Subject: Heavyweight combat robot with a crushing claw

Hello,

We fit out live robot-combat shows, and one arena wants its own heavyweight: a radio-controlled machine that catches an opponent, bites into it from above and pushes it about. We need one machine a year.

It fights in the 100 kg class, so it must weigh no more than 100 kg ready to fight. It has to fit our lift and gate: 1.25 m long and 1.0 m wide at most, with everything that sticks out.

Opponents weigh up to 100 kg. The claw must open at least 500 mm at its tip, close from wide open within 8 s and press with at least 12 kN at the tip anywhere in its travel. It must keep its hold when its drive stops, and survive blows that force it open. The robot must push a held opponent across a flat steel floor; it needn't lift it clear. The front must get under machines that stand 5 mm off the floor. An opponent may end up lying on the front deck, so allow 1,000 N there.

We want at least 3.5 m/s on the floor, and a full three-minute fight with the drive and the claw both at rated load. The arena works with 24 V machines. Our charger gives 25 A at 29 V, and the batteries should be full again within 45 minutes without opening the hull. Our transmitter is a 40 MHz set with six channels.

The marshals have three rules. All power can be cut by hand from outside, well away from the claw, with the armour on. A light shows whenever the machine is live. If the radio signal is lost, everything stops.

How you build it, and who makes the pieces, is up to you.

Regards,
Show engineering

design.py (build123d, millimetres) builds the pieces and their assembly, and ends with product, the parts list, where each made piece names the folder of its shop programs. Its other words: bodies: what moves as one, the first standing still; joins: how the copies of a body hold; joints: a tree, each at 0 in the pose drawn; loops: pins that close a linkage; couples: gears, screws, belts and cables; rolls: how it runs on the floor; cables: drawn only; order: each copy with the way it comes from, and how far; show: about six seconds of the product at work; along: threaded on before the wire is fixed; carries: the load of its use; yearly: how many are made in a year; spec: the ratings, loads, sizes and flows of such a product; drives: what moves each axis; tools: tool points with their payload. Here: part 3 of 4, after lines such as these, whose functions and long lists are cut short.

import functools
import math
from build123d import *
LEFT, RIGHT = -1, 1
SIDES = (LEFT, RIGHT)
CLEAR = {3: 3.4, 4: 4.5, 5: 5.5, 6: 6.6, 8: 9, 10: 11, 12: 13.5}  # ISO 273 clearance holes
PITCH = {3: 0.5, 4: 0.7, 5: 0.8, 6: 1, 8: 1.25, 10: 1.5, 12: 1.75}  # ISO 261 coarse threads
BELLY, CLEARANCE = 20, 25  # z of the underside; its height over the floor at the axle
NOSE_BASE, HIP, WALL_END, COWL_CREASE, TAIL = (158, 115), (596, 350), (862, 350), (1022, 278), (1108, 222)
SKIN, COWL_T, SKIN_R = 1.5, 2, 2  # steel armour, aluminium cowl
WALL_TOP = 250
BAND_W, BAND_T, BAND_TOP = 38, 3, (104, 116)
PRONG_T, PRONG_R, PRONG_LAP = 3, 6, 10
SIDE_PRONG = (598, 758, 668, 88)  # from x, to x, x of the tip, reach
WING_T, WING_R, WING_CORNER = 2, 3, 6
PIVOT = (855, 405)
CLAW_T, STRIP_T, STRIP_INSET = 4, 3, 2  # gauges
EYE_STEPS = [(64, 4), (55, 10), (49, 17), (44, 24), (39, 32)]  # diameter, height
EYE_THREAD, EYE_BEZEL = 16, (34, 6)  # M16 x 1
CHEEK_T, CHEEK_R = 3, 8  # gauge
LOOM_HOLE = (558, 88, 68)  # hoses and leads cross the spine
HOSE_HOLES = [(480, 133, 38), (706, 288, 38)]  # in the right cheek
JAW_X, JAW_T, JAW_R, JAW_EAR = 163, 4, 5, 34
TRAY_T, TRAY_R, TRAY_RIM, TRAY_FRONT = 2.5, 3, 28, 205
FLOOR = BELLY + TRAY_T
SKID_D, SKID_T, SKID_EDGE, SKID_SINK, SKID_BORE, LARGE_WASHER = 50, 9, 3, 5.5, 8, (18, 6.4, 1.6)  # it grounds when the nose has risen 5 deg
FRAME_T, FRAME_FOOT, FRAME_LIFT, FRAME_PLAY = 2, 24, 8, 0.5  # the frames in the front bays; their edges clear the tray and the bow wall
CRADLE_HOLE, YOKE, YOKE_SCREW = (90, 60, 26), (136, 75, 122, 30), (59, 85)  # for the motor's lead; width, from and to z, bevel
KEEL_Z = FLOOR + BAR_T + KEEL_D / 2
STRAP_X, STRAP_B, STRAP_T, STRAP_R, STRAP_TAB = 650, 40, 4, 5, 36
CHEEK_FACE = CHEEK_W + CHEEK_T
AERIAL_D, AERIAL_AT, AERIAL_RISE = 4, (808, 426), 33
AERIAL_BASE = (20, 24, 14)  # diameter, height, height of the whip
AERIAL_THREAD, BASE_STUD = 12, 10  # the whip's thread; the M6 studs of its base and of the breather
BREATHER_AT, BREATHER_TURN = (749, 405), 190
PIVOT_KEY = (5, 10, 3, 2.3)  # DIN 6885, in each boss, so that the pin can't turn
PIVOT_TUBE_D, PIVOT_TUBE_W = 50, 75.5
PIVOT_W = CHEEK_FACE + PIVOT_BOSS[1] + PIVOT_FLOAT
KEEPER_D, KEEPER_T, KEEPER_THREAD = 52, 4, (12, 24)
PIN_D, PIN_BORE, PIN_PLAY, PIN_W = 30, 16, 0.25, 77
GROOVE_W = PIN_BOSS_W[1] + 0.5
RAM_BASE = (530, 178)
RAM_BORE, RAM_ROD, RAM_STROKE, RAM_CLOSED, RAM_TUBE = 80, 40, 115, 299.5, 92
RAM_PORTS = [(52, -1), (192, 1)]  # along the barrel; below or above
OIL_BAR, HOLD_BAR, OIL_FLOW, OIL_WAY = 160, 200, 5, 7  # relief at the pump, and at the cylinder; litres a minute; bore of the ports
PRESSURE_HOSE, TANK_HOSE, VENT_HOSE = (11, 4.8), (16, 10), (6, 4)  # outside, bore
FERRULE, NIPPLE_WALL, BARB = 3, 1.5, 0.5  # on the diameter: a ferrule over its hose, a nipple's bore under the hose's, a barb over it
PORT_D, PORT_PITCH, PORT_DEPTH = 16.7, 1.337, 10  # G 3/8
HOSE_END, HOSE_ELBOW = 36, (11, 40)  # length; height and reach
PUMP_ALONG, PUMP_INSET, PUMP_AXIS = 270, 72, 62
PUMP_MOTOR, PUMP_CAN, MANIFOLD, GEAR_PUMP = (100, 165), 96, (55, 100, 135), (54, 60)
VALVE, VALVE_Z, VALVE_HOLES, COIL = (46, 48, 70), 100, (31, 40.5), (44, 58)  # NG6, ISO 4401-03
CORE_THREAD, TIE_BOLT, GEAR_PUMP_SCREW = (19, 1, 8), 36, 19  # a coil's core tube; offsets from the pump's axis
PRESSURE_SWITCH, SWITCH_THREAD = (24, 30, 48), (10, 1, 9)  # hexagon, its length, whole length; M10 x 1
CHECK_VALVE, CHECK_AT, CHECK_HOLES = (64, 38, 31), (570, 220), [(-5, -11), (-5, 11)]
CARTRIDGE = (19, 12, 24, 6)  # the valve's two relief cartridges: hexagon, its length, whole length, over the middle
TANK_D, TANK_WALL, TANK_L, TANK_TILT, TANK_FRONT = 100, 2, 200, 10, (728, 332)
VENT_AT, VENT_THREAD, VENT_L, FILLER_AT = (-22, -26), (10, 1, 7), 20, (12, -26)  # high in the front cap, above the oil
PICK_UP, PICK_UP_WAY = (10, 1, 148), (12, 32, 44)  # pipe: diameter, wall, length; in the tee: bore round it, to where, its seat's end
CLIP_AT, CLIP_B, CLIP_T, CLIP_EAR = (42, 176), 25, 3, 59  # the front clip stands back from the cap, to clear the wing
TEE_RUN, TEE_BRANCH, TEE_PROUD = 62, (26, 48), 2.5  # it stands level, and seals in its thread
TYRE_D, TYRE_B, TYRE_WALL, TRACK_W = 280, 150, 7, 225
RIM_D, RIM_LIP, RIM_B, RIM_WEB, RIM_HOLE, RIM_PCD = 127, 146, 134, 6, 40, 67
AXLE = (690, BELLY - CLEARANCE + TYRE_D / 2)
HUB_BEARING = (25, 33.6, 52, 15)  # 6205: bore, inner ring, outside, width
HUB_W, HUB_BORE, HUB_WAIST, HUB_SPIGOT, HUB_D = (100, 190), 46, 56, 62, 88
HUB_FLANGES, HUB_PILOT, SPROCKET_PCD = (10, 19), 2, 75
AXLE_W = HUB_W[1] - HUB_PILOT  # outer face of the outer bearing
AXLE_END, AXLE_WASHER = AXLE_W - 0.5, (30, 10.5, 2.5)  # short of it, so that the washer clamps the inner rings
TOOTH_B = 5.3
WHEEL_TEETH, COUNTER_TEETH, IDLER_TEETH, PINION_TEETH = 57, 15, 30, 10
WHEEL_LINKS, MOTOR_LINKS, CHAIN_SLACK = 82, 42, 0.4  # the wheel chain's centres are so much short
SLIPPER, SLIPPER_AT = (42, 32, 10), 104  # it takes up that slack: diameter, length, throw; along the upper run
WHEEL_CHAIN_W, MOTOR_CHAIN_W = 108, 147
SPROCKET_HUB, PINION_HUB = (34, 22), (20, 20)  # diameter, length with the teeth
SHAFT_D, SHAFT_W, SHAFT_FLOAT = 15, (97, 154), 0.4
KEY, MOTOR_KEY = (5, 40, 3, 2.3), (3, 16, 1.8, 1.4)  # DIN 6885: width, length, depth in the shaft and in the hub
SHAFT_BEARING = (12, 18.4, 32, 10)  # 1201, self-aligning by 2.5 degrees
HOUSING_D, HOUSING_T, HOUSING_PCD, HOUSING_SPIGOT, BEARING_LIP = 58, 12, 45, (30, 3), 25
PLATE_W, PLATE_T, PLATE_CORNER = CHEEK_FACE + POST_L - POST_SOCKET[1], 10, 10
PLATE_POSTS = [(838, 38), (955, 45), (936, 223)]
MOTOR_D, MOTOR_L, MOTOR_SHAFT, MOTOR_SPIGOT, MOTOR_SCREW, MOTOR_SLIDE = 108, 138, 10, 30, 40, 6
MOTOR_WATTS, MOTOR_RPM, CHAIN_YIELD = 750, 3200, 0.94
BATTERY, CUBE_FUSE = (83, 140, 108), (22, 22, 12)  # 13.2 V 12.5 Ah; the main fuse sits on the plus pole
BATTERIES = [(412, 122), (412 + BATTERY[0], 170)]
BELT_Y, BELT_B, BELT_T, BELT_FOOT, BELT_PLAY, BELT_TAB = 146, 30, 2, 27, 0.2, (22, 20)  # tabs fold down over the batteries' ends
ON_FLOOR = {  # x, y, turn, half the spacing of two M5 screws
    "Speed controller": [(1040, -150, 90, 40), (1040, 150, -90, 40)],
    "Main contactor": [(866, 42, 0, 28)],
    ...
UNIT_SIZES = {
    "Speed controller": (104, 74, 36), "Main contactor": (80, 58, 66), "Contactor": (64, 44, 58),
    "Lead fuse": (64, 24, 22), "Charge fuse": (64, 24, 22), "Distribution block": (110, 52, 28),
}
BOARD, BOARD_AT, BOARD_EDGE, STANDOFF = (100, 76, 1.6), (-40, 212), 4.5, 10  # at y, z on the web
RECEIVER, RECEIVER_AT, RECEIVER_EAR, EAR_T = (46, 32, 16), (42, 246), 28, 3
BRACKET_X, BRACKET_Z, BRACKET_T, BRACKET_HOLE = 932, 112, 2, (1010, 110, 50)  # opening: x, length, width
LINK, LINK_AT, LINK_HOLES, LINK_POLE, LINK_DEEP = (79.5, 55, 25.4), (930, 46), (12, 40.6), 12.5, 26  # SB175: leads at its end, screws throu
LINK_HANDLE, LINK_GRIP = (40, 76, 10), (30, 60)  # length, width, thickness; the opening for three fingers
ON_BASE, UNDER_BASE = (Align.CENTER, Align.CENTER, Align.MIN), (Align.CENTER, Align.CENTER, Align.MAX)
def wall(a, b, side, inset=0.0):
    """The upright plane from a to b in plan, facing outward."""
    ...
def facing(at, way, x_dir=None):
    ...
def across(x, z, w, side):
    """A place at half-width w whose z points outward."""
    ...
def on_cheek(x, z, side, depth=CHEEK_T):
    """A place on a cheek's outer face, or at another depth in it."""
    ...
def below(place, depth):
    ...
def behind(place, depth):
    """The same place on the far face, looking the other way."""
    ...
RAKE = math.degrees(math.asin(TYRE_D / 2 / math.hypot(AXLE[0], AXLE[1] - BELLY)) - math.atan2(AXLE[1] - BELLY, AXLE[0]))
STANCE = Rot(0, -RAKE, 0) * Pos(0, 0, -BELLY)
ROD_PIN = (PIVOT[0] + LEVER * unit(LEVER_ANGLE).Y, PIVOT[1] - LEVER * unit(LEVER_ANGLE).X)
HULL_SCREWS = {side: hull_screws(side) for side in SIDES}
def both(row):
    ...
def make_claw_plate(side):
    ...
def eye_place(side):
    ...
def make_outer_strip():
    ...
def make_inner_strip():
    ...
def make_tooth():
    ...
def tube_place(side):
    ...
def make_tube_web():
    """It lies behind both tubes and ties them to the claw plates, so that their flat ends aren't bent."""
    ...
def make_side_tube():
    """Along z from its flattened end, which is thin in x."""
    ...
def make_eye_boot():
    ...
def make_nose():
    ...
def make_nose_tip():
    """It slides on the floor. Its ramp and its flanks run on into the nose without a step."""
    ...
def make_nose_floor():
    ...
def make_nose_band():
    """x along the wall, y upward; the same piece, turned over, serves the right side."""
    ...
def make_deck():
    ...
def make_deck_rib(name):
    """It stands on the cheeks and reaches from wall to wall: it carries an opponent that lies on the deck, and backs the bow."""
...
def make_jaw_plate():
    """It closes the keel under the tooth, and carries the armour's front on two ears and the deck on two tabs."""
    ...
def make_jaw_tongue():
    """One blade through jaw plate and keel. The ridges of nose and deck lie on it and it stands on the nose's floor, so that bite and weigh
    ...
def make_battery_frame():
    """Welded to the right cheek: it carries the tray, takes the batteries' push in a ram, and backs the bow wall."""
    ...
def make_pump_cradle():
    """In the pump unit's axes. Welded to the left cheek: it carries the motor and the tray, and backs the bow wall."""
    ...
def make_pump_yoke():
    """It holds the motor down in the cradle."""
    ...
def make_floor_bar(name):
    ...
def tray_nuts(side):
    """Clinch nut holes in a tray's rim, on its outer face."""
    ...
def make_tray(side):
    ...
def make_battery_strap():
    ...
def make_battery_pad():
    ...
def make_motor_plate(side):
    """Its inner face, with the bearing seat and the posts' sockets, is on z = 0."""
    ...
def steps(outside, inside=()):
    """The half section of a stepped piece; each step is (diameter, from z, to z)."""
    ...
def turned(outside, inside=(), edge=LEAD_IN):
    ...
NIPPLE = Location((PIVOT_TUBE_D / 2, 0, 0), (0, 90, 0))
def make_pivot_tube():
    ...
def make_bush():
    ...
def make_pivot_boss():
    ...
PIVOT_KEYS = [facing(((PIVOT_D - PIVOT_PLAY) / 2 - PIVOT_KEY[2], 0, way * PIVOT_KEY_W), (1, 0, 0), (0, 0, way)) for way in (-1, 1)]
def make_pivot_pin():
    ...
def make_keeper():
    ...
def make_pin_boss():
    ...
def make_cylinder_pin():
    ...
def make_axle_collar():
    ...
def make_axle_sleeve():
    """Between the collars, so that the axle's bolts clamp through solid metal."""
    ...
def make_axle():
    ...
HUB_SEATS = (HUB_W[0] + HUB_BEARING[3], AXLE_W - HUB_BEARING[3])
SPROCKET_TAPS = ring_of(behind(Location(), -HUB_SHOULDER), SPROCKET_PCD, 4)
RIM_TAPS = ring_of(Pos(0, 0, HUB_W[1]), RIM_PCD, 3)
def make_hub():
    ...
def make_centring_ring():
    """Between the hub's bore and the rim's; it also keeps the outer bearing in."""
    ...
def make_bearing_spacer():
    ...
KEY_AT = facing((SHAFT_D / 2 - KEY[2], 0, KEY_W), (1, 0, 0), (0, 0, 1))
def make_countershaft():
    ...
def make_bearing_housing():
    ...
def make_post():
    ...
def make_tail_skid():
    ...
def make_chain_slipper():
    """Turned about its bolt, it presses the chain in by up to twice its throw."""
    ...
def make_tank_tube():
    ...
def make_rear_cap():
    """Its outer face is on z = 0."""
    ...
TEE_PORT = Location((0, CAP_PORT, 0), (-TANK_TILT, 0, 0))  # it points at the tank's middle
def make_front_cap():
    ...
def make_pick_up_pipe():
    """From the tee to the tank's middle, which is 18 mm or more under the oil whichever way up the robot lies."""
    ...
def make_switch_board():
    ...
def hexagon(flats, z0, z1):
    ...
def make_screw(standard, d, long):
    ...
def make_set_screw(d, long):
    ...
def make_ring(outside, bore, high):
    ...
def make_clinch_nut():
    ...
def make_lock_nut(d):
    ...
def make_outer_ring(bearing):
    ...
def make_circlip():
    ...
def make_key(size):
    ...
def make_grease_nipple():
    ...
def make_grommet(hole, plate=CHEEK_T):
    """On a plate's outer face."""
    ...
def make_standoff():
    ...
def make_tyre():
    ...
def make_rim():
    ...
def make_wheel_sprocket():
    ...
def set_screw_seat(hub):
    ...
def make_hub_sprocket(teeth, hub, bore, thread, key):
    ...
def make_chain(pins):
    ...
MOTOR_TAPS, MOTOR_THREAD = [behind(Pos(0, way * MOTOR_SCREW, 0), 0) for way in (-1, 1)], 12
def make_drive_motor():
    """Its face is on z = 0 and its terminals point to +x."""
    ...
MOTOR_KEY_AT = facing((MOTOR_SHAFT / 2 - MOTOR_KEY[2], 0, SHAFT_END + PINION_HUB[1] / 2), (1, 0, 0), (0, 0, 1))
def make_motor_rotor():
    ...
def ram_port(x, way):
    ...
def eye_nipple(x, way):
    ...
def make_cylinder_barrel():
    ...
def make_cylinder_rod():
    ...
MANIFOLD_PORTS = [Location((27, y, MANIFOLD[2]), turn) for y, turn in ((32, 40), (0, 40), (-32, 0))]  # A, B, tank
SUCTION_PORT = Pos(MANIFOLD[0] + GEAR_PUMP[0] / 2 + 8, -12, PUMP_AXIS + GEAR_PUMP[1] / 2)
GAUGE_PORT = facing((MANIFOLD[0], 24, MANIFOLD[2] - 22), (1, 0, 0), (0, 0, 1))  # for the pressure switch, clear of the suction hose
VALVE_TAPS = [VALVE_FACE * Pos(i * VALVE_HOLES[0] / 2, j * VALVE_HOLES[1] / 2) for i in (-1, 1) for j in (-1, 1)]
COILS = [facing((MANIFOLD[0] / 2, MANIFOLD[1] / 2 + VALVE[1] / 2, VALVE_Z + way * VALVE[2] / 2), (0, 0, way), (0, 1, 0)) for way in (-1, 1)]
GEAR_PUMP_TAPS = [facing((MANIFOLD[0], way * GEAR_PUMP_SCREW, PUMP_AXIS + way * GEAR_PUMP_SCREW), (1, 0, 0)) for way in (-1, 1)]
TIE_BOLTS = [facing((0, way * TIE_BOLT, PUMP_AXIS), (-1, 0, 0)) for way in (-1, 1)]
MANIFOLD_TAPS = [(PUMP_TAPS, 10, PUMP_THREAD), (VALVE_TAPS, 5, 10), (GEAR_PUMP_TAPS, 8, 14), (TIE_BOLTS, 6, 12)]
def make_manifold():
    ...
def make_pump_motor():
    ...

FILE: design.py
def make_gear_pump():
    with BuildPart() as pump:
        with BuildSketch(Plane.YZ.offset(MANIFOLD[0])):
            with Locations((0, PUMP_AXIS)):
                RectangleRounded(GEAR_PUMP[1], GEAR_PUMP[1], 5)
        extrude(amount=GEAR_PUMP[0])
        with Locations(SUCTION_PORT):
            Hole(PORT_D / 2, PORT_DEPTH + 1)
        with Locations(*GEAR_PUMP_TAPS):
            Hole(CLEAR[8] / 2)
    return pump.part


def make_pressure_switch():
    """Its lead leaves the side of its cap."""
    flats, nut, long = PRESSURE_SWITCH
    with BuildPart() as switch:
        revolve(steps([(SWITCH_THREAD[0], -SWITCH_THREAD[2], 0), (flats - 2, 0, long)]), Axis.Z)
        add(hexagon(flats, 0, nut))
    return switch.part


def make_valve_body():
    with BuildPart() as valve:
        with Locations((MANIFOLD[0] / 2, MANIFOLD[1] / 2 + VALVE[1] / 2, VALVE_Z)):
            Box(*VALVE)
        chamfer(valve.edges().filter_by(Axis.Z).group_by(Axis.Y)[-1], 3)
        with Locations(*COILS):
            Hole(CORE_THREAD[0] / 2, CORE_THREAD[2] + 1)
        with Locations(*VALVE_TAPS):
            Hole(CLEAR[5] / 2)
    return valve.part


def make_valve_coil():
    with BuildPart() as coil:
        add(turned([(CORE_THREAD[0], -CORE_THREAD[2], 0), (COIL[0], 0, COIL[1] - 8), (28, COIL[1] - 8, COIL[1])], edge=1))
        with Locations((COIL[0] / 2 + 8, 0, 20)):
            Box(28, 28, 28)  # plug, DIN 43650
    return coil.part


CHECK_PORTS = [facing((x, -CHECK_VALVE[1] / 2, CHECK_VALVE[2] / 2), (0, -1, 0)) for x in (9, -19)] + [Location((x, 2, CHECK_VALVE[2]), turn) for x, turn in ((19, -35), (-19, 148))]  # V1, V2, C1, C2


def make_check_valve():
    with BuildPart() as valve:
        Box(*CHECK_VALVE, align=ON_BASE)
        flats, nut, long, up = CARTRIDGE
        with Locations(*(facing((way * CHECK_VALVE[0] / 2, up, CHECK_VALVE[2] / 2), (way, 0, 0)) for way in (-1, 1))):
            add(hexagon(flats, 0, nut))
            Cylinder(flats / 3, long, align=ON_BASE)
        with Locations(*CHECK_PORTS):
            Hole(PORT_D / 2, PORT_DEPTH + 1)
        with Locations(*CHECK_HOLES):
            Hole(CLEAR[5] / 2)
    return valve.part


def make_hose_end(hose):
    """With the ferrule as it is crimped on its hose."""
    with BuildPart() as fitting:
        revolve(steps([(PORT_D, -PORT_DEPTH, 0), (12, 0, 12), (hose[0] + FERRULE, 12, HOSE_END)]), Axis.Z)
        add(hexagon(22, 0, 8))
        Hole((hose[1] - NIPPLE_WALL) / 2)
    return fitting.part


def make_hose_elbow(hose):
    high, reach = HOSE_ELBOW
    with BuildPart() as banjo:
        revolve(steps([(PORT_D, -PORT_DEPTH, 0), (23, 0, 2 * high - 2)]), Axis.Z)
        add(hexagon(19, 2 * high - 2, 2 * high + 3))
        add(Location((0, 0, high), (0, 90, 0)) * turned([(12, 0, reach - 24), (hose[0] + FERRULE, reach - 24, reach)]))
        with Locations(behind(Location(), PORT_DEPTH)):
            Hole(TANK_HOSE[1] / 2, PORT_DEPTH + high + TANK_HOSE[1] / 2)
        with Locations(Location((reach, 0, high), (0, 90, 0))):
            Hole((hose[1] - NIPPLE_WALL) / 2, reach)
    return banjo.part


TEE_OUTLETS = [Pos(0, 0, TEE_RUN), facing(Vector(0, 0, TEE_BRANCH[0]) + Vector(-2, 1, 2).normalized() * TEE_BRANCH[1], (-2, 1, 2))]  # suction, return


def make_tank_tee():
    """The pick-up pipe passes through its run; the return oil flows into the tank round that pipe."""
    (bore, wide_to, seat_to), ferrule = PICK_UP_WAY, TANK_HOSE[0] + FERRULE
    with BuildPart() as tee:
        revolve(steps([(PORT_D, -PORT_DEPTH - TEE_PROUD, 0), (17, 0, TEE_RUN - 16), (ferrule, TEE_RUN - 16, TEE_RUN)]), Axis.Z)
        add(hexagon(22, 0, 8))
        add(hexagon(22, TEE_RUN - 28, TEE_RUN - 19))
        add(TEE_OUTLETS[1] * turned([(14, -TEE_BRANCH[1], -14), (ferrule, -14, 0)]))
        revolve(steps([(bore, -PORT_DEPTH - TEE_PROUD, wide_to), (PICK_UP[0] + 0.1, wide_to, seat_to), (PICK_UP[0] - 2 * PICK_UP[1], seat_to, TEE_RUN)]), Axis.Z, mode=Mode.SUBTRACT)
        with Locations(TEE_OUTLETS[1]):
            Hole(OIL_WAY / 2, TEE_BRANCH[1])
    return tee.part


def make_vent_tail():
    with BuildPart() as tail:
        revolve(steps([(VENT_THREAD[0], -VENT_THREAD[2], 0), (VENT_HOSE[1] + BARB, 0, VENT_L)]), Axis.Z)
        add(hexagon(13, 0, 5))
        Hole(3 / 2)
    return tail.part


def make_filler_plug():
    with BuildPart() as plug:
        Cylinder(PORT_D / 2, PORT_DEPTH, align=UNDER_BASE)
        add(hexagon(22, 0, 7))
    return plug.part


def make_breather():
    with BuildPart() as breather:
        revolve(steps([(6, -BASE_STUD, 0), (22, 0, 13)]), Axis.Z)
        add(hexagon(13, 13, 18))
        add(Location((0, 0, 7), (0, 90, 0)) * turned([(9, 0, 14), (VENT_HOSE[1] + BARB, 14, 26)]))
    return breather.part


def make_tank_clip():
    with BuildPart() as clip:
        with BuildSketch():
            Circle(TANK_D / 2 + CLIP_T)
            with Locations((TANK_D / 2, 0)):
                Rectangle(CLIP_T, CLIP_EAR + 11, align=(Align.MIN, Align.MIN))
            Circle(TANK_D / 2, mode=Mode.SUBTRACT)
        extrude(amount=CLIP_B / 2, both=True)
        with Locations(Location((TANK_D / 2 + CLIP_T, CLIP_EAR, 0), (0, 90, 0))):
            Hole(CLEAR[6] / 2, CLIP_T)
    return clip.part


# ---------------------------------------------------------------- bought: electrics

BATTERY_POSTS = [(way * 28, 13 - BATTERY[1] / 2) for way in (-1, 1)]
TERMINALS = {  # x, y of the studs on top; each has a crimped lug under a rubber boot, drawn as one with it
    "Speed controller": [(x, y) for x in (-42, 42) for y in (-18, 18)],
    "Main contactor": [(0, -16), (0, 16)],
    "Contactor": [(-20, 0), (20, 0)],
    "Lead fuse": [(-22, 0), (22, 0)],
    "Charge fuse": [(-22, 0), (22, 0)],
    "Distribution block": [(x, y) for x in (-42, -14, 14, 42) for y in (-16, 16)],
}
STUD, UNIT_THREAD, POLE_THREAD = 8, 9, 10
POLES = [Pos(*post, BATTERY[2] + STUD) for post in BATTERY_POSTS]


def unit_taps(name):
    return [behind(Pos(way * ON_FLOOR[name][0][3], 0, 0), 0) for way in (-1, 1)]


def make_battery():
    with BuildPart() as battery:
        Box(*BATTERY, align=ON_BASE)
        fillet(battery.edges().filter_by(Axis.Z), 3)
        with Locations(*((*post, BATTERY[2]) for post in BATTERY_POSTS)):
            Cylinder(8, STUD, align=ON_BASE)
        with Locations(*POLES):
            Hole(8 / 2, POLE_THREAD + 1)
    return battery.part


def make_main_fuse():
    """With its insulated screw."""
    with BuildPart() as fuse:
        Box(*CUBE_FUSE, align=ON_BASE)
        fillet(fuse.edges().filter_by(Axis.Z), 3)
        Cylinder(5, CUBE_FUSE[2] + STUD, align=ON_BASE)
        Cylinder(8 / 2, POLE_THREAD, align=UNDER_BASE)
    return fuse.part


def make_floor_unit(name, fins=0):
    """A potted unit with terminal studs on top and two M5 holes beneath."""
    size = UNIT_SIZES[name]
    with BuildPart() as case:
        Box(*size, align=ON_BASE)
        fillet(case.edges().filter_by(Axis.Z), min(size[:2]) / 8)
        if fins:
            with Locations((0, 0, size[2])):
                with GridLocations(7, 0, fins, 1):
                    Box(4, size[1], size[2] / 3, align=UNDER_BASE, mode=Mode.SUBTRACT)
        with Locations(*((*post, size[2]) for post in TERMINALS[name])):
            Cylinder(5, STUD, align=ON_BASE)
        with Locations(*unit_taps(name)):
            Hole(5 / 2, UNIT_THREAD)
    return case.part


def make_receiver():
    with BuildPart() as case:
        Box(*RECEIVER, align=ON_BASE)
        fillet(case.edges().filter_by(Axis.Z), 2)
        with BuildSketch():
            SlotCenterToCenter(2 * RECEIVER_EAR, 9)
            with Locations((-RECEIVER_EAR, 0), (RECEIVER_EAR, 0)):
                Circle(CLEAR[3] / 2, mode=Mode.SUBTRACT)
        extrude(amount=EAR_T)
    return case.part


def link_nose():
    """The part of the plug that lies in the socket."""
    with BuildPart() as nose:
        with Locations((LINK[0] - LINK_DEEP / 2, 0, LINK[2] / 2)):
            Box(LINK_DEEP, LINK[1] - 6, LINK[2] - 6)
    return nose.part


def make_link_socket():
    """It lies flat on z = 0, and its leads enter at x = 0."""
    with BuildPart() as socket:
        Box(*LINK, align=(Align.MIN, Align.CENTER, Align.MIN))
        fillet(socket.edges().filter_by(Axis.X), 2)
        add(link_nose(), mode=Mode.SUBTRACT)
        with Locations(*((x, 0, LINK[2]) for x in LINK_HOLES)):
            Hole(CLEAR[6] / 2)
    return socket.part

def make_link_plug():
    """A copper bar inside bridges its poles."""
    end, (long, wide, thick) = 2 * LINK[0] - LINK_DEEP, LINK_HANDLE
    with BuildPart() as plug:
        with Locations((LINK[0], 0, 0)):
            Box(LINK[0] - LINK_DEEP, *LINK[1:], align=(Align.MIN, Align.CENTER, Align.MIN))
        fillet(plug.edges().filter_by(Axis.X), 2)
        add(link_nose())
        with BuildSketch(Plane.XY.offset(LINK[2] / 2)):
            with Locations((end + (long - thick) / 2, 0)):
                RectangleRounded(long + thick, wide, 14)
            with Locations((end + LINK_GRIP[0] / 2, 0)):
                RectangleRounded(*LINK_GRIP, 8, mode=Mode.SUBTRACT)
        extrude(amount=thick / 2, both=True)
    return plug.part


def make_toggle_switch():
    with BuildPart() as switch:
        revolve(steps([(6, -BRACKET_T, 7), (3, 7, 17)]), Axis.Z)
        with Locations((0, 0, -BRACKET_T)):
            Box(13, 8, 10, align=UNDER_BASE)
            Box(10, 0.8, 14, align=UNDER_BASE)
    return switch.part


def make_charging_socket():
    with BuildPart() as socket:
        revolve(steps([(20, -26, 0), (25, 0, 3)], [(0, -26, -12), (15, -12, 3)]), Axis.Z)
        with Locations((-3.5, 0, -12), (3.5, 0, -12)):
            Cylinder(2, 9, align=ON_BASE)
    return socket.part


def make_power_lamp():
    with BuildPart() as lamp:
        revolve(steps([(12, -24, 0), (14, 0, 2), (8, 2, 3.5)]), Axis.Z)
    return lamp.part


def make_panel_nut(flats, thread):
    with BuildPart() as nut:
        add(hexagon(flats, 0, 2.5))
        Hole(thread / 2)
    return nut.part


EYE_BARREL, LENS_THREAD = EYE_STEPS[-1][1] + CLAW_T + 2, 14


def make_eye_bezel():
    with BuildPart() as bezel:
        add(turned([(EYE_THREAD, -EYE_BARREL, 0), (EYE_BEZEL[0], 0, EYE_BEZEL[1])], edge=1))
        with Locations((0, 0, EYE_BEZEL[1])):
            Hole(LENS_THREAD / 2, 5)
    return bezel.part


def make_eye_lens():
    with BuildPart() as lens:
        Cylinder(19 / 2, 6, align=ON_BASE)
        fillet(lens.edges().group_by(Axis.Z)[-1], 5)
        Cylinder(LENS_THREAD / 2, 4, align=UNDER_BASE)
    return lens.part


AERIAL_SOCKET = facing((AERIAL_BASE[0] / 2, 0, AERIAL_BASE[2]), (1, 0, 0), (0, 1, 0))


def make_aerial_base():
    d, high, _ = AERIAL_BASE
    with BuildPart() as base:
        add(turned([(6, -BASE_STUD, 0), (d, 0, high)]))
        with Locations(AERIAL_SOCKET):
            Hole(AERIAL_D / 2, AERIAL_THREAD + 1)
    return base.part


# ---------------------------------------------------------------- assembly


def pairs(at, ws, angle=0, way=1):
    """Places on a cross shaft, the left ones first."""
    return [on_shaft(at, w, side, angle, way) for side in SIDES for w in ws]


def raised(places, height):
    return [place * Pos(0, 0, height) for place in places]


def from_below(places):
    return [behind(place, TRAY_T) for place in places]


MOTOR_FACE = PLATE_W + PLATE_T
HUBS, SHAFTS, MOTORS = pairs(AXLE, [0], WHEEL_GAP), pairs(COUNTER, [0], 90), pairs(MOTOR, [MOTOR_FACE], 90)
SMALL_SPROCKETS, LARGE_SPROCKETS = pairs(COUNTER, [WHEEL_CHAIN_W], 90), pairs(COUNTER, [MOTOR_CHAIN_W], 90, -1)
PINIONS = pairs(MOTOR, [MOTOR_CHAIN_W], PINION_GAP, -1)
HUB_BEARINGS, SHAFT_BEARINGS = pairs(AXLE, [HUB_W[0], HUB_SEATS[1]]), pairs(COUNTER, [SHAFT_W[0] - SHAFT_BEARING[3], SHAFT_W[1]])
MOTOR_WASHERS = [behind(place * Pos(0, way * MOTOR_SCREW, 0), PLATE_T) for place in MOTORS for way in (-1, 1)]
SIDE_TUBES = [tube_place(side) for side in SIDES]
SLIPPER_BOLTS = pairs(SLIPPER_BOLT, [CHEEK_FACE], UPPER_RUN + 90)
HOUSING_SCREWS = [place for side in SIDES for place in ring_of(housing_place(side), HOUSING_PCD, 3)]
SKID = bar_place("tail", BELLY - SKID_T)
SKID_SCREW = behind(SKID, -SKID_SINK)
BANDS = [facing(plane.origin, plane.z_dir * -side, plane.x_dir) for side in SIDES for plane in [wall(NOSE_BASE, HIP, side, -BAND_T / 2)]]
EYES = [eye_place(side) for side in SIDES]
CAPS = [behind(TANK, 0), TANK * Pos(0, 0, TANK_L)]
TEE, FILLER, VENT = CAPS[0] * TEE_PORT * Pos(0, 0, TEE_PROUD), CAPS[0] * Pos(*FILLER_AT), CAPS[0] * Pos(*VENT_AT)
*POLE_SCREWS, MAIN_FUSE = (Pos(*at, FLOOR) * place for at in BATTERIES for place in POLES)
CLIP_SCREWS = [clip * Location((TANK_D / 2, CLIP_EAR, 0), (0, -90, 0)) for clip in CLIPS]
BREATHER = on_shaft(BREATHER_AT, CHEEK_FACE, LEFT, BREATHER_TURN)
SUCTION_END, RETURN_ELBOW = PUMP * SUCTION_PORT, PUMP * MANIFOLD_PORTS[2]
HOSE_ENDS = [CHECK * port for port in CHECK_PORTS[:2]]  # V1, V2
ELBOWS = [*(PUMP * port for port in MANIFOLD_PORTS[:2]), *(CHECK * port for port in CHECK_PORTS[2:]), *(RAM * ram_port(*port) for port in RAM_PORTS)]  # A, B, C1, C2, piston side, rod side
PIVOT_PLACE = on_shaft(PIVOT, 0, RIGHT, 90)
NIPPLES = [on_shaft(PIVOT, 0, RIGHT) * NIPPLE, RAM * eye_nipple(0, 1), RAM * eye_nipple(RAM_LINE.length, -1)]
LEAD_GROMMET = PUMP * on_cradle(*CRADLE_HOLE[:2])
AERIAL_FOOT = on_shaft(AERIAL_AT, CHEEK_FACE, RIGHT, AERIAL_RISE)
WHIP = below(AERIAL_FOOT * AERIAL_SOCKET, AERIAL_THREAD)
HULL_BOLTS = both("wall") + both("lap") + both("cowl") + both("tail")
WING_BOLTS = wing_screws(LEFT) + wing_screws(RIGHT)
WING_NUTS = [behind(place, skin) for side in SIDES for row, skin in (("wing front", SKIN), ("wing rear", COWL_T)) for place in HULL_SCREWS[side][row]]
FRAME_NUTS = raised(FRAME_SCREWS, FRAME_T) + [behind(PUMP * place, FRAME_T) for place in YOKE_SCREWS]

if __name__ == "__main__":
    post, pin_boss, cylinder_pin, circlip, clinch_nut = make_post(), make_pin_boss(), make_cylinder_pin(), make_circlip(), make_clinch_nut()
    hub, rim, tyre, wheel_sprocket, wheel_chain, motor_chain = make_hub(), make_rim(), make_tyre(), make_wheel_sprocket(), make_chain(WHEEL_PINS), make_chain(MOTOR_PINS)
    small, large = (make_hub_sprocket(teeth, SPROCKET_HUB, SHAFT_D, 5, KEY) for teeth in (COUNTER_TEETH, IDLER_TEETH))
    pinion, hose_end, elbow = make_hub_sprocket(PINION_TEETH, PINION_HUB, MOTOR_SHAFT, 4, MOTOR_KEY), make_hose_end(PRESSURE_HOSE), make_hose_elbow(PRESSURE_HOSE)
    hub_inner, shaft_inner = (make_ring(ring, bore, wide) for bore, ring, _, wide in (HUB_BEARING, SHAFT_BEARING))
    hull_bolt, button, side_view = make_screw("ISO4017", 6, 10), make_screw("ISO7380", 6, 10), Plane.XZ.location
    assembly = Compound(children=[
        Location() * make_cheek(LEFT),  # Left cheek-1
        Location() * make_cheek(RIGHT),  # Right cheek-1
        Pos(JAW_X + JAW_T, 0, KEEL_Z) * make_keel(),  # Keel-1
        Location() * make_jaw_plate(),  # Jaw plate-1
        *[behind(place, JAW_T) * clinch_nut for place in jaw_nuts()],  # Jaw nut
        Location() * make_jaw_tongue(),  # Jaw tongue-1
        Location() * make_spine_back(),  # Spine back-1
        Location() * make_lower_bulkhead(),  # Lower bulkhead-1
        Location() * make_upper_bulkhead(),  # Upper bulkhead-1
        RAM * make_thrust_web(),  # Thrust web-1
        Location() * make_rear_web(),  # Rear web-1
        Location() * make_link_bracket(),  # Link bracket-1
        Location() * make_battery_frame(),  # Battery frame-1
        PUMP * make_pump_cradle(),  # Pump cradle-1
        *[place * clinch_nut for place in FRAME_NUTS],  # Frame nut
        LEAD_GROMMET * make_grommet(CRADLE_HOLE[2], FRAME_T),  # Lead grommet-1
        bar_place("front") * make_floor_bar("front"),  # Front bar-1
        bar_place("middle") * make_floor_bar("middle"),  # Middle bar-1
        bar_place("rear") * make_floor_bar("rear"),  # Rear bar-1
        bar_place("tail") * make_floor_bar("tail"),  # Tail bar-1
        *[below(strap_tab_screws(side)[0], STRAP_T) * STRAP_PAD_TAPS[0].inverse() * make_strap_pad() for side in SIDES],  # Strap pad
        *[place * make_pivot_boss() for place in pairs(PIVOT, [CHEEK_FACE], 90)],  # Pivot boss
        *[place * make_axle_collar() for place in pairs(AXLE, [CHEEK_FACE])],  # Axle collar
        *[place * pin_boss for place in pairs(RAM_BASE, [0]) + pairs(ROD_PIN, [0])],  # Pin boss
        *[on_shaft(at, CHEEK_FACE, side) * post for side, posts in ((LEFT, PLATE_POSTS + TANK_POSTS), (RIGHT, PLATE_POSTS)) for at in posts],  # Post
        *[on_cheek(*LOOM_HOLE[:2], side) * make_grommet(LOOM_HOLE[2]) for side in SIDES],  # Loom grommet
        *[on_cheek(x, z, RIGHT) * make_grommet(d) for x, z, d in HOSE_HOLES],  # Hose grommet

        Location() * make_claw_plate(LEFT),  # Left claw plate-1
        Location() * make_claw_plate(RIGHT),  # Right claw plate-1
        Location() * make_outer_strip(),  # Outer strip-1
        Location() * make_inner_strip(),  # Inner strip-1
        Location() * make_tooth(),  # Tooth-1
        Location() * make_tube_web(),  # Tube web-1
        *[place * make_side_tube() for place in SIDE_TUBES],  # Side tube
        *[place * make_eye_boot() for place in EYES],  # Eye boot
        *[place * make_eye_bezel() for place in raised(EYES, EYE_STEPS[-1][1])],  # Eye lamp
        *[place * make_eye_lens() for place in raised(EYES, EYE_STEPS[-1][1] + EYE_BEZEL[1])],  # Eye lens
        on_shaft(PIVOT, 0, RIGHT) * make_pivot_tube(),  # Pivot tube-1
        *[place * make_grease_nipple() for place in NIPPLES],  # Grease nipple
        *[place * make_bush() for place in pairs(PIVOT, [PIVOT_TUBE_W])],  # Bush
        PIVOT_PLACE * make_pivot_pin(),  # Pivot pin-1
        *[PIVOT_PLACE * place * make_key(PIVOT_KEY) for place in PIVOT_KEYS],  # Pivot key
        *[place * make_keeper() for place in pairs(PIVOT, [PIVOT_W])],  # Keeper
        *[place * make_screw("ISO4017", 12, 20) for place in pairs(PIVOT, [PIVOT_W + KEEPER_T])],  # Keeper bolt

        RAM * make_cylinder_barrel(),  # Cylinder barrel-1
        RAM * Pos(RAM_OUT, 0, 0) * make_cylinder_rod(),  # Cylinder rod-1
        *[on_shaft(at, 0, RIGHT) * cylinder_pin for at in (RAM_BASE, ROD_PIN)],  # Cylinder pin
        *[place * circlip for at in (RAM_BASE, ROD_PIN) for place in pairs(at, [GROOVE_W])],  # Circlip
        PUMP * make_manifold(),  # Manifold-1
        PUMP * make_pump_motor(),  # Pump motor-1
        PUMP * make_gear_pump(),  # Gear pump-1
        PUMP * GAUGE_PORT * make_pressure_switch(),  # Pressure switch-1
        PUMP * make_valve_body(),  # Valve-1
        *[PUMP * place * make_valve_coil() for place in COILS],  # Valve coil
        *[PUMP * place * make_screw("ISO4762", 5, 55) for place in raised(VALVE_TAPS, VALVE[1])],  # Valve screw
        *[PUMP * place * make_screw("ISO4762", 8, 65) for place in raised(GEAR_PUMP_TAPS, GEAR_PUMP[0])],  # Gear pump screw
        *[place * make_screw("ISO7380", 10, 16) for place in from_below(PUMP_SCREWS)],  # Pump screw
        PUMP * make_pump_yoke(),  # Pump yoke-1
        *[PUMP * place * hull_bolt for place in raised(YOKE_SCREWS, FRAME_T)],  # Yoke screw
        CHECK * make_check_valve(),  # Check valve-1
        *[place * make_screw("ISO4762", 5, 40) for place in raised(CHECK_SCREWS, CHECK_VALVE[2])],  # Check valve screw
        *[behind(place, CHEEK_T) * make_lock_nut(5) for place in CHECK_SCREWS],  # Check valve nut
        *[place * hose_end for place in HOSE_ENDS],  # Hose end
        *[place * elbow for place in ELBOWS],  # Banjo
        SUCTION_END * make_hose_end(TANK_HOSE),  # Suction end-1
        RETURN_ELBOW * make_hose_elbow(TANK_HOSE),  # Return banjo-1
        TANK * make_tank_tube(),  # Tank tube-1
        CAPS[0] * make_front_cap(),  # Front cap-1
        CAPS[1] * make_rear_cap(),  # Rear cap-1
        TEE * make_tank_tee(),  # Tank tee-1
        TEE * Pos(0, 0, PICK_UP_WAY[2]) * make_pick_up_pipe(),  # Pick-up pipe-1
        VENT * make_vent_tail(),  # Vent tail-1
        FILLER * make_filler_plug(),  # Filler plug-1
        BREATHER * make_breather(),  # Breather-1
        *[place * make_tank_clip() for place in CLIPS],  # Tank clip
        *[place * button for place in CLIP_SCREWS],  # Clip screw

        on_shaft(AXLE, 0, RIGHT) * make_axle(),  # Axle-1
        on_shaft(AXLE, 0, RIGHT) * make_axle_sleeve(),  # Axle sleeve-1
        *[place * hub for place in HUBS],  # Hub
        *[place * hub_inner for place in HUB_BEARINGS],  # Hub bearing inner ring
        *[place * make_outer_ring(HUB_BEARING) for place in HUB_BEARINGS],  # Hub bearing outer ring
        *[place * make_bearing_spacer() for place in HUBS],  # Bearing spacer
        *[place * make_ring(*AXLE_WASHER) for place in raised(HUBS, AXLE_W)],  # Axle washer
        *[place * make_screw("ISO4017", 10, 20) for place in raised(HUBS, AXLE_W + AXLE_WASHER[2])],  # Axle bolt
        *[place * wheel_sprocket for place in raised(HUBS, WHEEL_CHAIN_W)],  # Wheel sprocket
        *[place * tap * Pos(0, 0, TOOTH_B) * make_screw("ISO4762", 6, 16) for place in HUBS for tap in SPROCKET_TAPS],  # Sprocket screw
        *[place * make_centring_ring() for place in HUBS],  # Centring ring
        *[place * rim for place in raised(HUBS, TRACK_W)],  # Rim
        *[place * tyre for place in raised(HUBS, TRACK_W)],  # Tyre
        *[place * tap * Pos(0, 0, RIM_WEB) * make_screw("ISO4762", 8, 20) for place in HUBS for tap in RIM_TAPS],  # Rim screw
        *[housing_place(side) * make_bearing_housing() for side in SIDES],  # Bearing housing
        *[place * make_screw("ISO7380", 5, 22) for place in raised(HOUSING_SCREWS, HOUSING_T)],  # Housing screw
        *[behind(place, CHEEK_T) * make_lock_nut(5) for place in HOUSING_SCREWS],  # Housing nut
        *[place * shaft_inner for place in SHAFT_BEARINGS],  # Shaft bearing inner ring
        *[place * make_outer_ring(SHAFT_BEARING) for place in SHAFT_BEARINGS],  # Shaft bearing outer ring
        *[place * make_countershaft() for place in SHAFTS],  # Countershaft
        *[place * KEY_AT * make_key(KEY) for place in SHAFTS],  # Key
        *[place * small for place in SMALL_SPROCKETS],  # Small sprocket
        *[place * large for place in LARGE_SPROCKETS],  # Large sprocket
        *[below(place * set_screw_seat(SPROCKET_HUB), (SPROCKET_HUB[0] - SHAFT_D) / 2 - 8) * make_set_screw(5, 8) for place in SMALL_SPROCKETS + LARGE_SPROCKETS],  # Sprocket set screw
        across(0, 0, PLATE_W, LEFT) * make_motor_plate(LEFT),  # Left motor plate-1
        across(0, 0, PLATE_W, RIGHT) * make_motor_plate(RIGHT),  # Right motor plate-1
        *[on_shaft(at, MOTOR_FACE, side) * make_screw("ISO4762", 6, 25) for side in SIDES for at in PLATE_POSTS],  # Plate screw
        *[place * make_drive_motor() for place in MOTORS],  # Drive motor
        *[place * make_motor_rotor() for place in pairs(MOTOR, [MOTOR_FACE], PINION_GAP)],  # Motor rotor
        *[place * MOTOR_KEY_AT * make_key(MOTOR_KEY) for place in pairs(MOTOR, [MOTOR_FACE], PINION_GAP)],  # Motor key
        *[place * make_ring(16, 8.4, 1.6) for place in MOTOR_WASHERS],  # Motor washer
        *[place * make_screw("ISO4762", 8, 20) for place in raised(MOTOR_WASHERS, 1.6)],  # Motor screw
        *[place * pinion for place in PINIONS],  # Pinion
        *[place * set_screw_seat(PINION_HUB) * make_set_screw(4, 5) for place in PINIONS],  # Pinion set screw
        *[Pos(0, side * WHEEL_CHAIN_W, 0) * side_view * wheel_chain for side in SIDES],  # Wheel chain
        *[Pos(0, side * MOTOR_CHAIN_W, 0) * side_view * motor_chain for side in SIDES],  # Motor chain
        *[place * Pos(SLIPPER[2], 0, 0) * make_chain_slipper() for place in SLIPPER_BOLTS],  # Chain slipper
        *[place * make_ring(*LARGE_WASHER) for place in raised(SLIPPER_BOLTS, SLIPPER[1])],  # Slipper washer
        *[place * make_screw("ISO4762", 6, 45) for place in raised(SLIPPER_BOLTS, SLIPPER[1] + LARGE_WASHER[2])],  # Slipper screw
        *[behind(place, CHEEK_T) * make_lock_nut(6) for place in SLIPPER_BOLTS],  # Slipper nut

        Location() * make_tray(LEFT),  # Left tray-1
        Location() * make_tray(RIGHT),  # Right tray-1
        *[behind(place, TRAY_T) * clinch_nut for side in SIDES for place in tray_nuts(side)],  # Tray nut
        *[place * button for place in from_below(BAR_SCREWS + FRAME_SCREWS)],  # Tray screw
        SKID * make_tail_skid(),  # Tail skid-1
        SKID_SCREW * make_ring(*LARGE_WASHER),  # Skid washer-1
        SKID_SCREW * Pos(0, 0, LARGE_WASHER[2]) * make_screw("ISO7380", 6, 16),  # Skid screw-1
        *[Pos(x, y, FLOOR) * make_battery() for x, y in BATTERIES],  # Battery
        MAIN_FUSE * make_main_fuse(),  # Main fuse-1
        *[place * make_screw("ISO7380", 8, 10) for place in POLE_SCREWS],  # Pole screw
        Pos(sum(BELT_X) / 2, BELT_Y, FLOOR + BATTERY[2]) * make_battery_pad(),  # Battery pad-1
        Location() * make_battery_strap(),  # Battery strap-1
        *[place * clinch_nut for place in raised(BELT_SCREWS, BELT_T)],  # Strap nut
        *[place * button for place in from_below(BELT_SCREWS)],  # Battery screw
        *[place * make_floor_unit("Speed controller", 9) for place in FLOOR_PLACES["Speed controller"]],  # Speed controller
        FLOOR_PLACES["Main contactor"][0] * make_floor_unit("Main contactor"),  # Main contactor-1
        FLOOR_PLACES["Contactor"][0] * make_floor_unit("Contactor"),  # Contactor-1
        FLOOR_PLACES["Charge fuse"][0] * make_floor_unit("Charge fuse"),  # Charge fuse-1
        FLOOR_PLACES["Lead fuse"][0] * make_floor_unit("Lead fuse"),  # Lead fuse-1
        FLOOR_PLACES["Distribution block"][0] * make_floor_unit("Distribution block"),  # Distribution block-1
        *[place * make_screw("ISO7380", 5, 10) for place in from_below(UNIT_SCREWS)],  # Unit screw
        *[place * make_standoff() for place in BOARD_POSTS],  # Standoff
        on_web(*BOARD_AT) * Pos(0, 0, STANDOFF) * make_switch_board(),  # Switch board-1
        *[place * make_screw("ISO4762", 3, 6) for place in raised(BOARD_POSTS, STANDOFF + BOARD[2])],  # Board screw
        on_web(*RECEIVER_AT) * make_receiver(),  # Receiver-1
        *[place * make_screw("ISO4762", 3, 6) for place in raised(RECEIVER_SCREWS, EAR_T)],  # Receiver screw
        LINK_PLACE * make_link_socket(),  # Link socket-1
        LINK_PLACE * make_link_plug(),  # Link plug-1
        *[place * make_screw("ISO7380", 6, 35) for place in raised(LINK_SCREWS, LINK[2])],  # Link screw
        *[behind(place, BRACKET_T) * clinch_nut for place in LINK_SCREWS],  # Link nut
        PANEL["Radio switch"] * make_toggle_switch(),  # Radio switch-1
        PANEL["Radio switch"] * make_panel_nut(8, 6),  # Switch nut-1
        PANEL["Power lamp"] * make_power_lamp(),  # Power lamp-1
        behind(PANEL["Power lamp"], BRACKET_T) * make_panel_nut(15, 12),  # Lamp nut-1
        PANEL["Charging socket"] * make_charging_socket(),  # Charging socket-1
        behind(PANEL["Charging socket"], BRACKET_T) * make_panel_nut(24, 20),  # Socket nut-1
        AERIAL_FOOT * make_aerial_base(),  # Aerial base-1
        *[behind(place, CHEEK_T) * make_lock_nut(6) for place in (BREATHER, AERIAL_FOOT)],  # Stud nut
        WHIP * make_aerial(),  # Aerial-1

        Location() * make_guard_strap(LEFT),  # Left guard strap-1
        Location() * make_guard_strap(RIGHT),  # Right guard strap-1
        *[place * button for side in SIDES for place in strap_tab_screws(side)],  # Guard screw
        *[behind(place, SKIN + TRAY_T + STRAP_T) * clinch_nut for place in both("strap")],  # Guard nut
        Location() * make_left_armour(),  # Left armour-1
        Location() * make_right_armour(),  # Right armour-1
        Location() * make_deck(),  # Deck-1
        Location() * make_deck_rib("front"),  # Front rib-1
        Location() * make_deck_rib("rear"),  # Rear rib-1
        bow_prong_frame(LEFT)[0] * make_bow_prong(),  # Bow prong-1
        strut_frame("bow", LEFT)[0] * make_strut("bow"),  # Bow strut-1
        *[facing((SIDE_PRONG[0], side * HIP[1], WALL_TOP - PRONG_T / 2), (0, 0, side), (1, 0, 0)) * make_side_prong() for side in SIDES],  # Side prong
        *[strut_frame("side", side)[0] * make_strut("side") for side in SIDES],  # Side strut
        *[behind(place, COWL_T + SKIN) * clinch_nut for place in both("lap")],  # Lap nut
        *[place * clinch_nut for place in WING_NUTS],  # Wing nut
        *[place * button for place in both("deck")],  # Deck screw
        Location() * make_nose(),  # Nose-1
        Location() * make_nose_tip(),  # Nose tip-1
        Location() * make_nose_floor(),  # Nose floor-1
        *[place * make_nose_band() for place in BANDS],  # Nose band
        *[place * make_screw("ISO7380", 6, 14) for place in raised(both("band"), BAND_T)],  # Band screw
        Location() * make_left_cowl(),  # Left cowl-1
        Location() * make_right_cowl(),  # Right cowl-1
        Location() * make_cowl_back(),  # Cowl back-1
        *[place * hull_bolt for place in HULL_BOLTS],  # Hull bolt
        *[place * make_screw("ISO4017", 6, 12) for place in both("strap")],  # Guard bolt
        Location() * make_wing(LEFT),  # Left wing-1
        Location() * make_wing(RIGHT),  # Right wing-1
        *[place * hull_bolt for place in raised(WING_BOLTS, WING_T)],  # Wing bolt
    ])
    assembly.location = STANCE


# ---------------------------------------------------------------- product


def n(name, first=1, last=None):
    """The names of the copies from first to last."""
    return [f"{name}-{k}" for k in range(first, (last or first) + 1)]


def of(side, name, each=1):
    """One side's copies of a piece that both sides have."""
    return n(name, 1, each) if side == LEFT else n(name, each + 1, 2 * each)


def xyz(v):
    return [round(c, 6) for c in v]


def stood(point):
    """Where a point lies when the robot stands on the floor."""
    return xyz((STANCE * Pos(Vector(point))).position)


def raked(way):
    return xyz(Vector(way).rotate(Axis.Y, -RAKE))


def put(copies, way=None, travel=0):
    return {"put": copies} | ({"from": raked(way), "travel": travel} if way else {})


def led(copies, *moves):
    """It goes in by several straight moves, given from its place outward."""
    return {"put": copies, "path": [raked(move) for move in moves]}


def screwed(name, places, travel=25, first=1):
    """Each copy comes in along its own axis."""
    return [put(n(name, k), Plane(place).z_dir, travel) for k, place in enumerate(places, first)]


def group(name, steps, way, travel):
    return [{"group": name, "steps": steps}, put(["@" + name], way, travel)]

def made(material, finish, *names):
    return {name: {"folder": name.lower().replace(" ", "_").replace("-", "_"), "material": material, "finish": finish} for name in names}


def standard(size, *names):
    return {name: {"bought": size} for name in names}


def unit_of(name, material, finish, grams, threads=()):
    return {"bought": name, "material": material, "finish": finish, "grams": grams} | ({"threads": list(threads)} if threads else {})


def thread(place, d, pitch, long, male=False):
    return {"male": male, "d": d, "pitch": pitch, "from": xyz(place.position), "to": xyz(below(place, long).position)}


def port(place):
    return thread(place, PORT_D, PORT_PITCH, PORT_DEPTH + 1)


def floor_unit(name, sold_as, finish, grams):
    return unit_of(sold_as, "PA6-GF30", finish, grams, [thread(place, 5, 0.8, UNIT_THREAD) for place in unit_taps(name)])


def hub_sprocket(teeth, hub, bore, d, pitch, grams):
    return unit_of(f"hub sprocket ISO 606 06B, {teeth} teeth, finished bore {bore} with keyway and set screw", "steel C45", "blackened steel", grams, [thread(set_screw_seat(hub), d, pitch, (hub[0] - bore) / 2)])


S235, S355, ALLOY, BAR_ALU, SHEET_ALU = "mild steel S235", "structural steel S355", "alloy steel 42CrMo4", "aluminium 6061-T6", "aluminium 5052-H32"
WEAR_STEEL = "wear steel 450 HB"
PIPE_THREAD = [thread(Location(), PORT_D, PORT_PITCH, PORT_DEPTH, True)]
CYLINDER = f"hydraulic cylinder {RAM_BORE}/{RAM_ROD} x {RAM_STROKE}, double-acting, bronze-bushed cross tubes for {PIN_D} mm pins, 210 bar"
POWER_PACK = f"hydraulic power pack 24 V 1.6 kW, gear pump 2.1 cc, {OIL_FLOW} l/min, relief {OIL_BAR} bar, 4/3 solenoid valve NG6 with open centre"
DRIVE_MOTOR = f"permanent-magnet DC motor 24 V {MOTOR_WATTS} W, {MOTOR_RPM} rpm"
KART_WHEEL = f"kart wheel, treaded tyre 11 x 5.00-5 on a rim 5 inch x {RIM_B}, bore {RIM_HOLE}"
EYE_LAMP = "panel lamp M16 with wide bezel, LED, 24 V DC 0.5 W, red"
POWER_LAMP = "panel lamp M12 with nut, LED, 12 to 30 V DC 0.5 W, green"
RADIO_SWITCH = "miniature toggle switch with nut, on-off, 28 V DC 5 A"
SAFETY_LINK = "removable link (main switch), socket and bridged plug with handle, SB175, 24 V 340 A"
CHARGING_SOCKET = "panel socket M20 with nut, two poles, keyed, 32 V DC 30 A, for the charger"
COUNTER_BEARING = "self-aligning ball bearing 1201, 12 x 32 x 10, greased"
PRESSURE_FIT, TANK_FIT = (f"crimped on hose {outside} x {bore}" for outside, bore in (PRESSURE_HOSE, TANK_HOSE))

PIECES = {
    **made(WEAR_STEEL, "steel", "Left cheek", "Right cheek", "Spine back", "Left claw plate", "Right claw plate", "Outer strip", "Inner strip", "Jaw tongue", "Thrust web", "Nose tip"),
    **made(S355, "steel", "Keel", "Jaw plate", "Lower bulkhead", "Upper bulkhead", "Rear web", "Front bar", "Middle bar", "Rear bar", "Tail bar", "Strap pad"),
    **made(S355, "steel", "Pivot boss", "Axle collar", "Pin boss", "Post", "Tube web", "Pivot tube", "Keeper", "Battery strap", "Battery frame", "Pump cradle", "Pump yoke", "Link bracket"),
    **made(S355, "black paint", "Deck", "Front rib", "Rear rib"),
    **made(S235, "dark grey paint", "Left guard strap", "Right guard strap"),
    **made(S235, "steel", "Nose", "Nose floor", "Nose band", "Pick-up pipe"),
    **made(S235, "black paint", "Left armour", "Right armour", "Bow prong", "Bow strut", "Side prong", "Side strut"),
    **made(SHEET_ALU, "black paint", "Left cowl", "Right cowl", "Cowl back"),
    **made(ALLOY, "steel", "Tooth", "Pivot pin", "Cylinder pin"),
    **made("steel C45", "steel", "Countershaft"),
    **made("hardened shaft steel", "steel", "Axle"),
    **made("stainless steel 304", "stainless steel", "Side tube"),
    **made("spring steel", "stainless steel", "Aerial"),  # 301 stainless spring wire
    **made("phosphor bronze", "bronze", "Bush"),
    **made(BAR_ALU, "aluminium", "Hub", "Bearing housing", "Axle sleeve", "Bearing spacer", "Centring ring"),
    **made(BAR_ALU, "#8c857a paint", "Tank tube", "Front cap", "Rear cap"),
    **made(BAR_ALU, "gold", "Left motor plate", "Right motor plate"),
    **made(SHEET_ALU, "aluminium", "Left tray", "Right tray", "Left wing", "Right wing"),
    **made("acetal (POM)", "dark grey plastic", "Eye boot", "Chain slipper"),
    **made("HDPE", "white plastic", "Tail skid"),
    **made("foam", "black rubber", "Battery pad"),
    **made("FR4", "green plastic", "Switch board"),  # its controller's firmware is left out
    # Every screw without a lock nut is set with threadlocker.
    **standard("ISO4017 M6x10", "Hull bolt", "Wing bolt", "Yoke screw"),
    **standard("ISO4017 M6x12", "Guard bolt"),
    **standard("ISO4017 M10x20", "Axle bolt"),
    **standard("ISO4017 M12x20", "Keeper bolt"),
    **standard("ISO7380 M5x10", "Unit screw"),
    **standard("ISO7380 M5x22", "Housing screw"),
    **standard("ISO7380 M6x10", "Clip screw", "Tray screw", "Battery screw", "Guard screw", "Deck screw"),
    "Band screw": {"bought": "ISO7380 M6x14", "finish": "zinc steel"},
    **standard("ISO7380 M6x16", "Skid screw"),
    **standard("ISO7380 M6x35", "Link screw"),
    **standard("ISO7380 M8x10", "Pole screw"),  # each pole has a lug under a rubber boot
    **standard("ISO7380 M10x16", "Pump screw"),
    **standard("ISO4762 M3x6", "Board screw", "Receiver screw"),
    **standard("ISO4762 M5x40", "Check valve screw"),
    **standard("ISO4762 M5x55", "Valve screw"),
    **standard("ISO4762 M8x65", "Gear pump screw"),
    **standard("ISO4762 M6x16", "Sprocket screw"),
    **standard("ISO4762 M6x25", "Plate screw"),
    **standard("ISO4762 M6x45", "Slipper screw"),
    **standard("ISO4762 M8x20", "Rim screw", "Motor screw"),
    **standard("ISO4026 M4x5", "Pinion set screw"),
    **standard("ISO4026 M5x8", "Sprocket set screw"),
    **standard("ISO7089 M8", "Motor washer"),
    **standard("CLINCH M6", "Tray nut", "Strap nut", "Lap nut", "Wing nut", "Jaw nut", "Guard nut", "Frame nut", "Link nut"),
    **standard("ISO7040 M5", "Housing nut", "Check valve nut"),
    **standard("ISO7040 M6", "Slipper nut", "Stud nut"),
    **standard("BEARING 6205", "Hub bearing inner ring", "Hub bearing outer ring"),  # the sealed kind, 2RS
    "Shaft bearing inner ring": unit_of(COUNTER_BEARING, "bearing steel 100Cr6", "steel", 12),
    "Shaft bearing outer ring": unit_of(COUNTER_BEARING, "bearing steel 100Cr6", "steel", 28),
    "Circlip": unit_of("shaft circlip DIN 471 30 x 1.5, groove 28.6 x 1.6", "spring steel", "blackened steel", 3.2) | {"flexible": True},
    "Axle washer": unit_of("large or penny washer ISO7093 M10, 30 x 2.5, zinc steel", S235, "zinc steel", 12),
    **{name: unit_of("large or penny washer ISO7093 M6, 18 x 1.6, zinc steel", S235, "zinc steel", 2.8) for name in ("Skid washer", "Slipper washer")},
    "Loom grommet": unit_of(f"open grommet for a {LOOM_HOLE[2]} mm hole in {CHEEK_T} mm plate", "rubber NBR", "black rubber", 8),
    "Hose grommet": unit_of(f"open grommet for a {HOSE_HOLES[0][2]} mm hole in {CHEEK_T} mm plate", "rubber NBR", "black rubber", 4),
    "Lead grommet": unit_of(f"open grommet for a {CRADLE_HOLE[2]} mm hole in {FRAME_T} mm plate", "rubber NBR", "black rubber", 2.5),
    "Pivot key": unit_of("parallel key DIN6885 A 5 x 5 x 10, steel C45", "steel C45", "steel", 1.7),
    "Key": unit_of("parallel key DIN6885 A 5 x 5 x 40, steel C45", "steel C45", "steel", 7.6),
    "Motor key": unit_of("parallel key DIN6885 A 3 x 3 x 16, steel C45", "steel C45", "steel", 1.1),
    "Grease nipple": unit_of("straight grease nipple M6 x 1", S235, "zinc steel", 4, [thread(Location(), 6, 1, 5.5, True)]),
    "Standoff": unit_of("brass board spacer M3 x 10, with stud", "brass C360", "brass", 2.2, [thread(Location(), 3, 0.5, 6, True), thread(Pos(0, 0, STANDOFF), 3, 0.5, 6)]),
    "Cylinder barrel": unit_of(CYLINDER, S355, "black paint", 5400, [*(port(ram_port(*at)) for at in RAM_PORTS), thread(eye_nipple(0, 1), 6, 1, 8)]),
    "Cylinder rod": unit_of(CYLINDER, "steel C45", "chrome", 3600, [thread(eye_nipple(RAM_CLOSED, -1), 6, 1, 8)]),
    "Manifold": unit_of(POWER_PACK, BAR_ALU, "aluminium", 1700, [*map(port, MANIFOLD_PORTS), thread(GAUGE_PORT, *SWITCH_THREAD[:2], SWITCH_THREAD[2] + 1), *(thread(place, d, PITCH[d], deep) for places, d, deep in MANIFOLD_TAPS for place in places)]),
    "Pump motor": unit_of(POWER_PACK, S235, "black paint", 5000, [thread(place, 6, 1, 10, True) for place in TIE_BOLTS]),
    "Gear pump": unit_of(POWER_PACK, BAR_ALU, "aluminium", 750, [port(SUCTION_PORT)]),
    "Pressure switch": unit_of("hydraulic pressure switch M10 x 1, set to 150 bar, with rubber cap", S235, "zinc steel", 90, [thread(Location(), *SWITCH_THREAD, True)]),
    "Valve": unit_of(POWER_PACK, "cast iron", "blue paint", 750, [thread(place, *CORE_THREAD) for place in COILS]),
    "Valve coil": unit_of(POWER_PACK, "PA6-GF30", "black plastic", 350, [thread(Location(), *CORE_THREAD, True)]),
    "Check valve": unit_of(f"twin counterbalance valve (check valves with relief at {HOLD_BAR} bar), G 3/8, 350 bar, with manual release", S355, "zinc steel", 640, map(port, CHECK_PORTS)),
    "Hose end": unit_of(f"hose fitting G 3/8, straight, {PRESSURE_FIT}", S235, "zinc steel", 58, PIPE_THREAD),
    "Banjo": unit_of(f"banjo hose fitting G 3/8 with hollow bolt, {PRESSURE_FIT}", S235, "zinc steel", 96, PIPE_THREAD),
    "Suction end": unit_of(f"hose fitting G 3/8, straight, {TANK_FIT}", S235, "zinc steel", 70, PIPE_THREAD),
    "Return banjo": unit_of(f"banjo hose fitting G 3/8 with hollow bolt, {TANK_FIT}", S235, "zinc steel", 110, PIPE_THREAD),
    "Tank tee": unit_of(f"coaxial tank fitting 3/8 for a 10 mm pipe, with gauze strainer and two swivel ends, {TANK_FIT}", "brass CW617N", "chrome", 150, [thread(Location(), PORT_D, PORT_PITCH, PORT_DEPTH + TEE_PROUD, True)]),
    "Vent tail": unit_of("hose barb fitting M10x1, hose 4 mm, straight, brass", "brass CW617N", "brass", 12, [thread(Location(), *VENT_THREAD, True)]),
    "Filler plug": unit_of("hexagon filler plug G 3/8 with seal", S235, "zinc steel", 38, PIPE_THREAD),
    "Breather": unit_of("roll-over breather valve with a tail for 4 mm hose and M6 stud", S235, "zinc steel", 40, [thread(Location(), 6, 1, BASE_STUD, True)]),
    "Tank clip": unit_of(f"heavy band clamp {TANK_D} mm, {CLIP_B} x {CLIP_T}, with mounting ear", S355, "dark grey paint", 225),  # its drawing screw is left out
    "Tyre": unit_of(KART_WHEEL, "rubber NR", "black rubber", 1550),
    "Rim": unit_of(KART_WHEEL, BAR_ALU, "aluminium", 650),
    "Wheel sprocket": unit_of(f"kart plate wheel ISO 606 06B, {WHEEL_TEETH} teeth, bore {HUB_SPIGOT}, 4 holes on {SPROCKET_PCD}", "aluminium 7075-T6", "aluminium", 195),
    "Small sprocket": hub_sprocket(COUNTER_TEETH, SPROCKET_HUB, SHAFT_D, 5, 0.8, 145),
    "Large sprocket": hub_sprocket(IDLER_TEETH, SPROCKET_HUB, SHAFT_D, 5, 0.8, 350),
    "Pinion": hub_sprocket(PINION_TEETH, PINION_HUB, MOTOR_SHAFT, 4, 0.7, 49),
    "Wheel chain": unit_of(f"roller chain 06B-1, simplex, {WHEEL_LINKS} pitches", "steel C45", "blackened steel", 320),
    "Motor chain": unit_of(f"roller chain 06B-1, simplex, {MOTOR_LINKS} pitches", "steel C45", "blackened steel", 165),
    "Drive motor": unit_of(DRIVE_MOTOR, S235, "black paint", 2300, [thread(place, 8, 1.25, MOTOR_THREAD) for place in MOTOR_TAPS]),
    "Motor rotor": unit_of(DRIVE_MOTOR, "steel C45", "steel", 1500),
    "Battery": unit_of(
        "LiFePO4 battery 13.2 V 12.5 Ah, 250 A continuous, 600 A for 10 s, 6 mOhm, with protection board and thermistor, M8 poles",
        "ABS", "dark grey plastic", 1900, [thread(place, 8, PITCH[8], POLE_THREAD + 1) for place in POLES],
    ),
    "Main fuse": unit_of("battery terminal fuse 300 A 58 V, slow, with insulated screw", "PA6-GF30", "red plastic", 40, [thread(Location(), 8, PITCH[8], POLE_THREAD, True)]),
    "Speed controller": floor_unit("Speed controller", "speed controller for a brushed motor, 6 to 30 V, 120 A, with ramp, current limit and failsafe", "aluminium", 350),
    "Main contactor": floor_unit("Main contactor", "sealed contactor 400 A continuous, coil 24 V 8 W with diode", "black plastic", 430),
    "Contactor": floor_unit("Contactor", "contactor 200 A continuous, coil 24 V 8 W with diode", "black plastic", 380),
    "Lead fuse": floor_unit("Lead fuse", "blade fuse 7.5 A 32 V in a bolt-down holder", "black plastic", 45),
    "Charge fuse": floor_unit("Charge fuse", "blade fuse 30 A 32 V in a bolt-down holder", "black plastic", 45),
    "Distribution block": floor_unit("Distribution block", "two-pole distribution block 400 A with strip fuses 2 x 100 A and 125 A, 8 studs", "red plastic", 270),
    "Receiver": unit_of("radio receiver 40 MHz, 6 channels, 5 V, with failsafe", "ABS", "black plastic", 30),
    "Link socket": unit_of(SAFETY_LINK, "PC", "red plastic", 170),
    "Link plug": unit_of(SAFETY_LINK, "PC", "red plastic", 210),
    "Radio switch": unit_of(RADIO_SWITCH, "PA6", "chrome", 4, [thread(Pos(0, 0, 7), 6, 0.75, 7, True)]),
    "Switch nut": unit_of(RADIO_SWITCH, "brass C360", "chrome", 0.5, [thread(Pos(0, 0, 2.5), 6, 0.75, 2.5)]),
    "Power lamp": unit_of(POWER_LAMP, "brass C360", "chrome", 12, [thread(Location(), 12, 1, 12, True)]),
    "Lamp nut": unit_of(POWER_LAMP, "brass C360", "chrome", 2, [thread(Pos(0, 0, 2.5), 12, 1, 2.5)]),
    "Charging socket": unit_of(CHARGING_SOCKET, "PA6", "black plastic", 22, [thread(Location(), 20, 1, 12, True)]),
    "Socket nut": unit_of(CHARGING_SOCKET, "brass C360", "chrome", 4, [thread(Pos(0, 0, 2.5), 20, 1, 2.5)]),
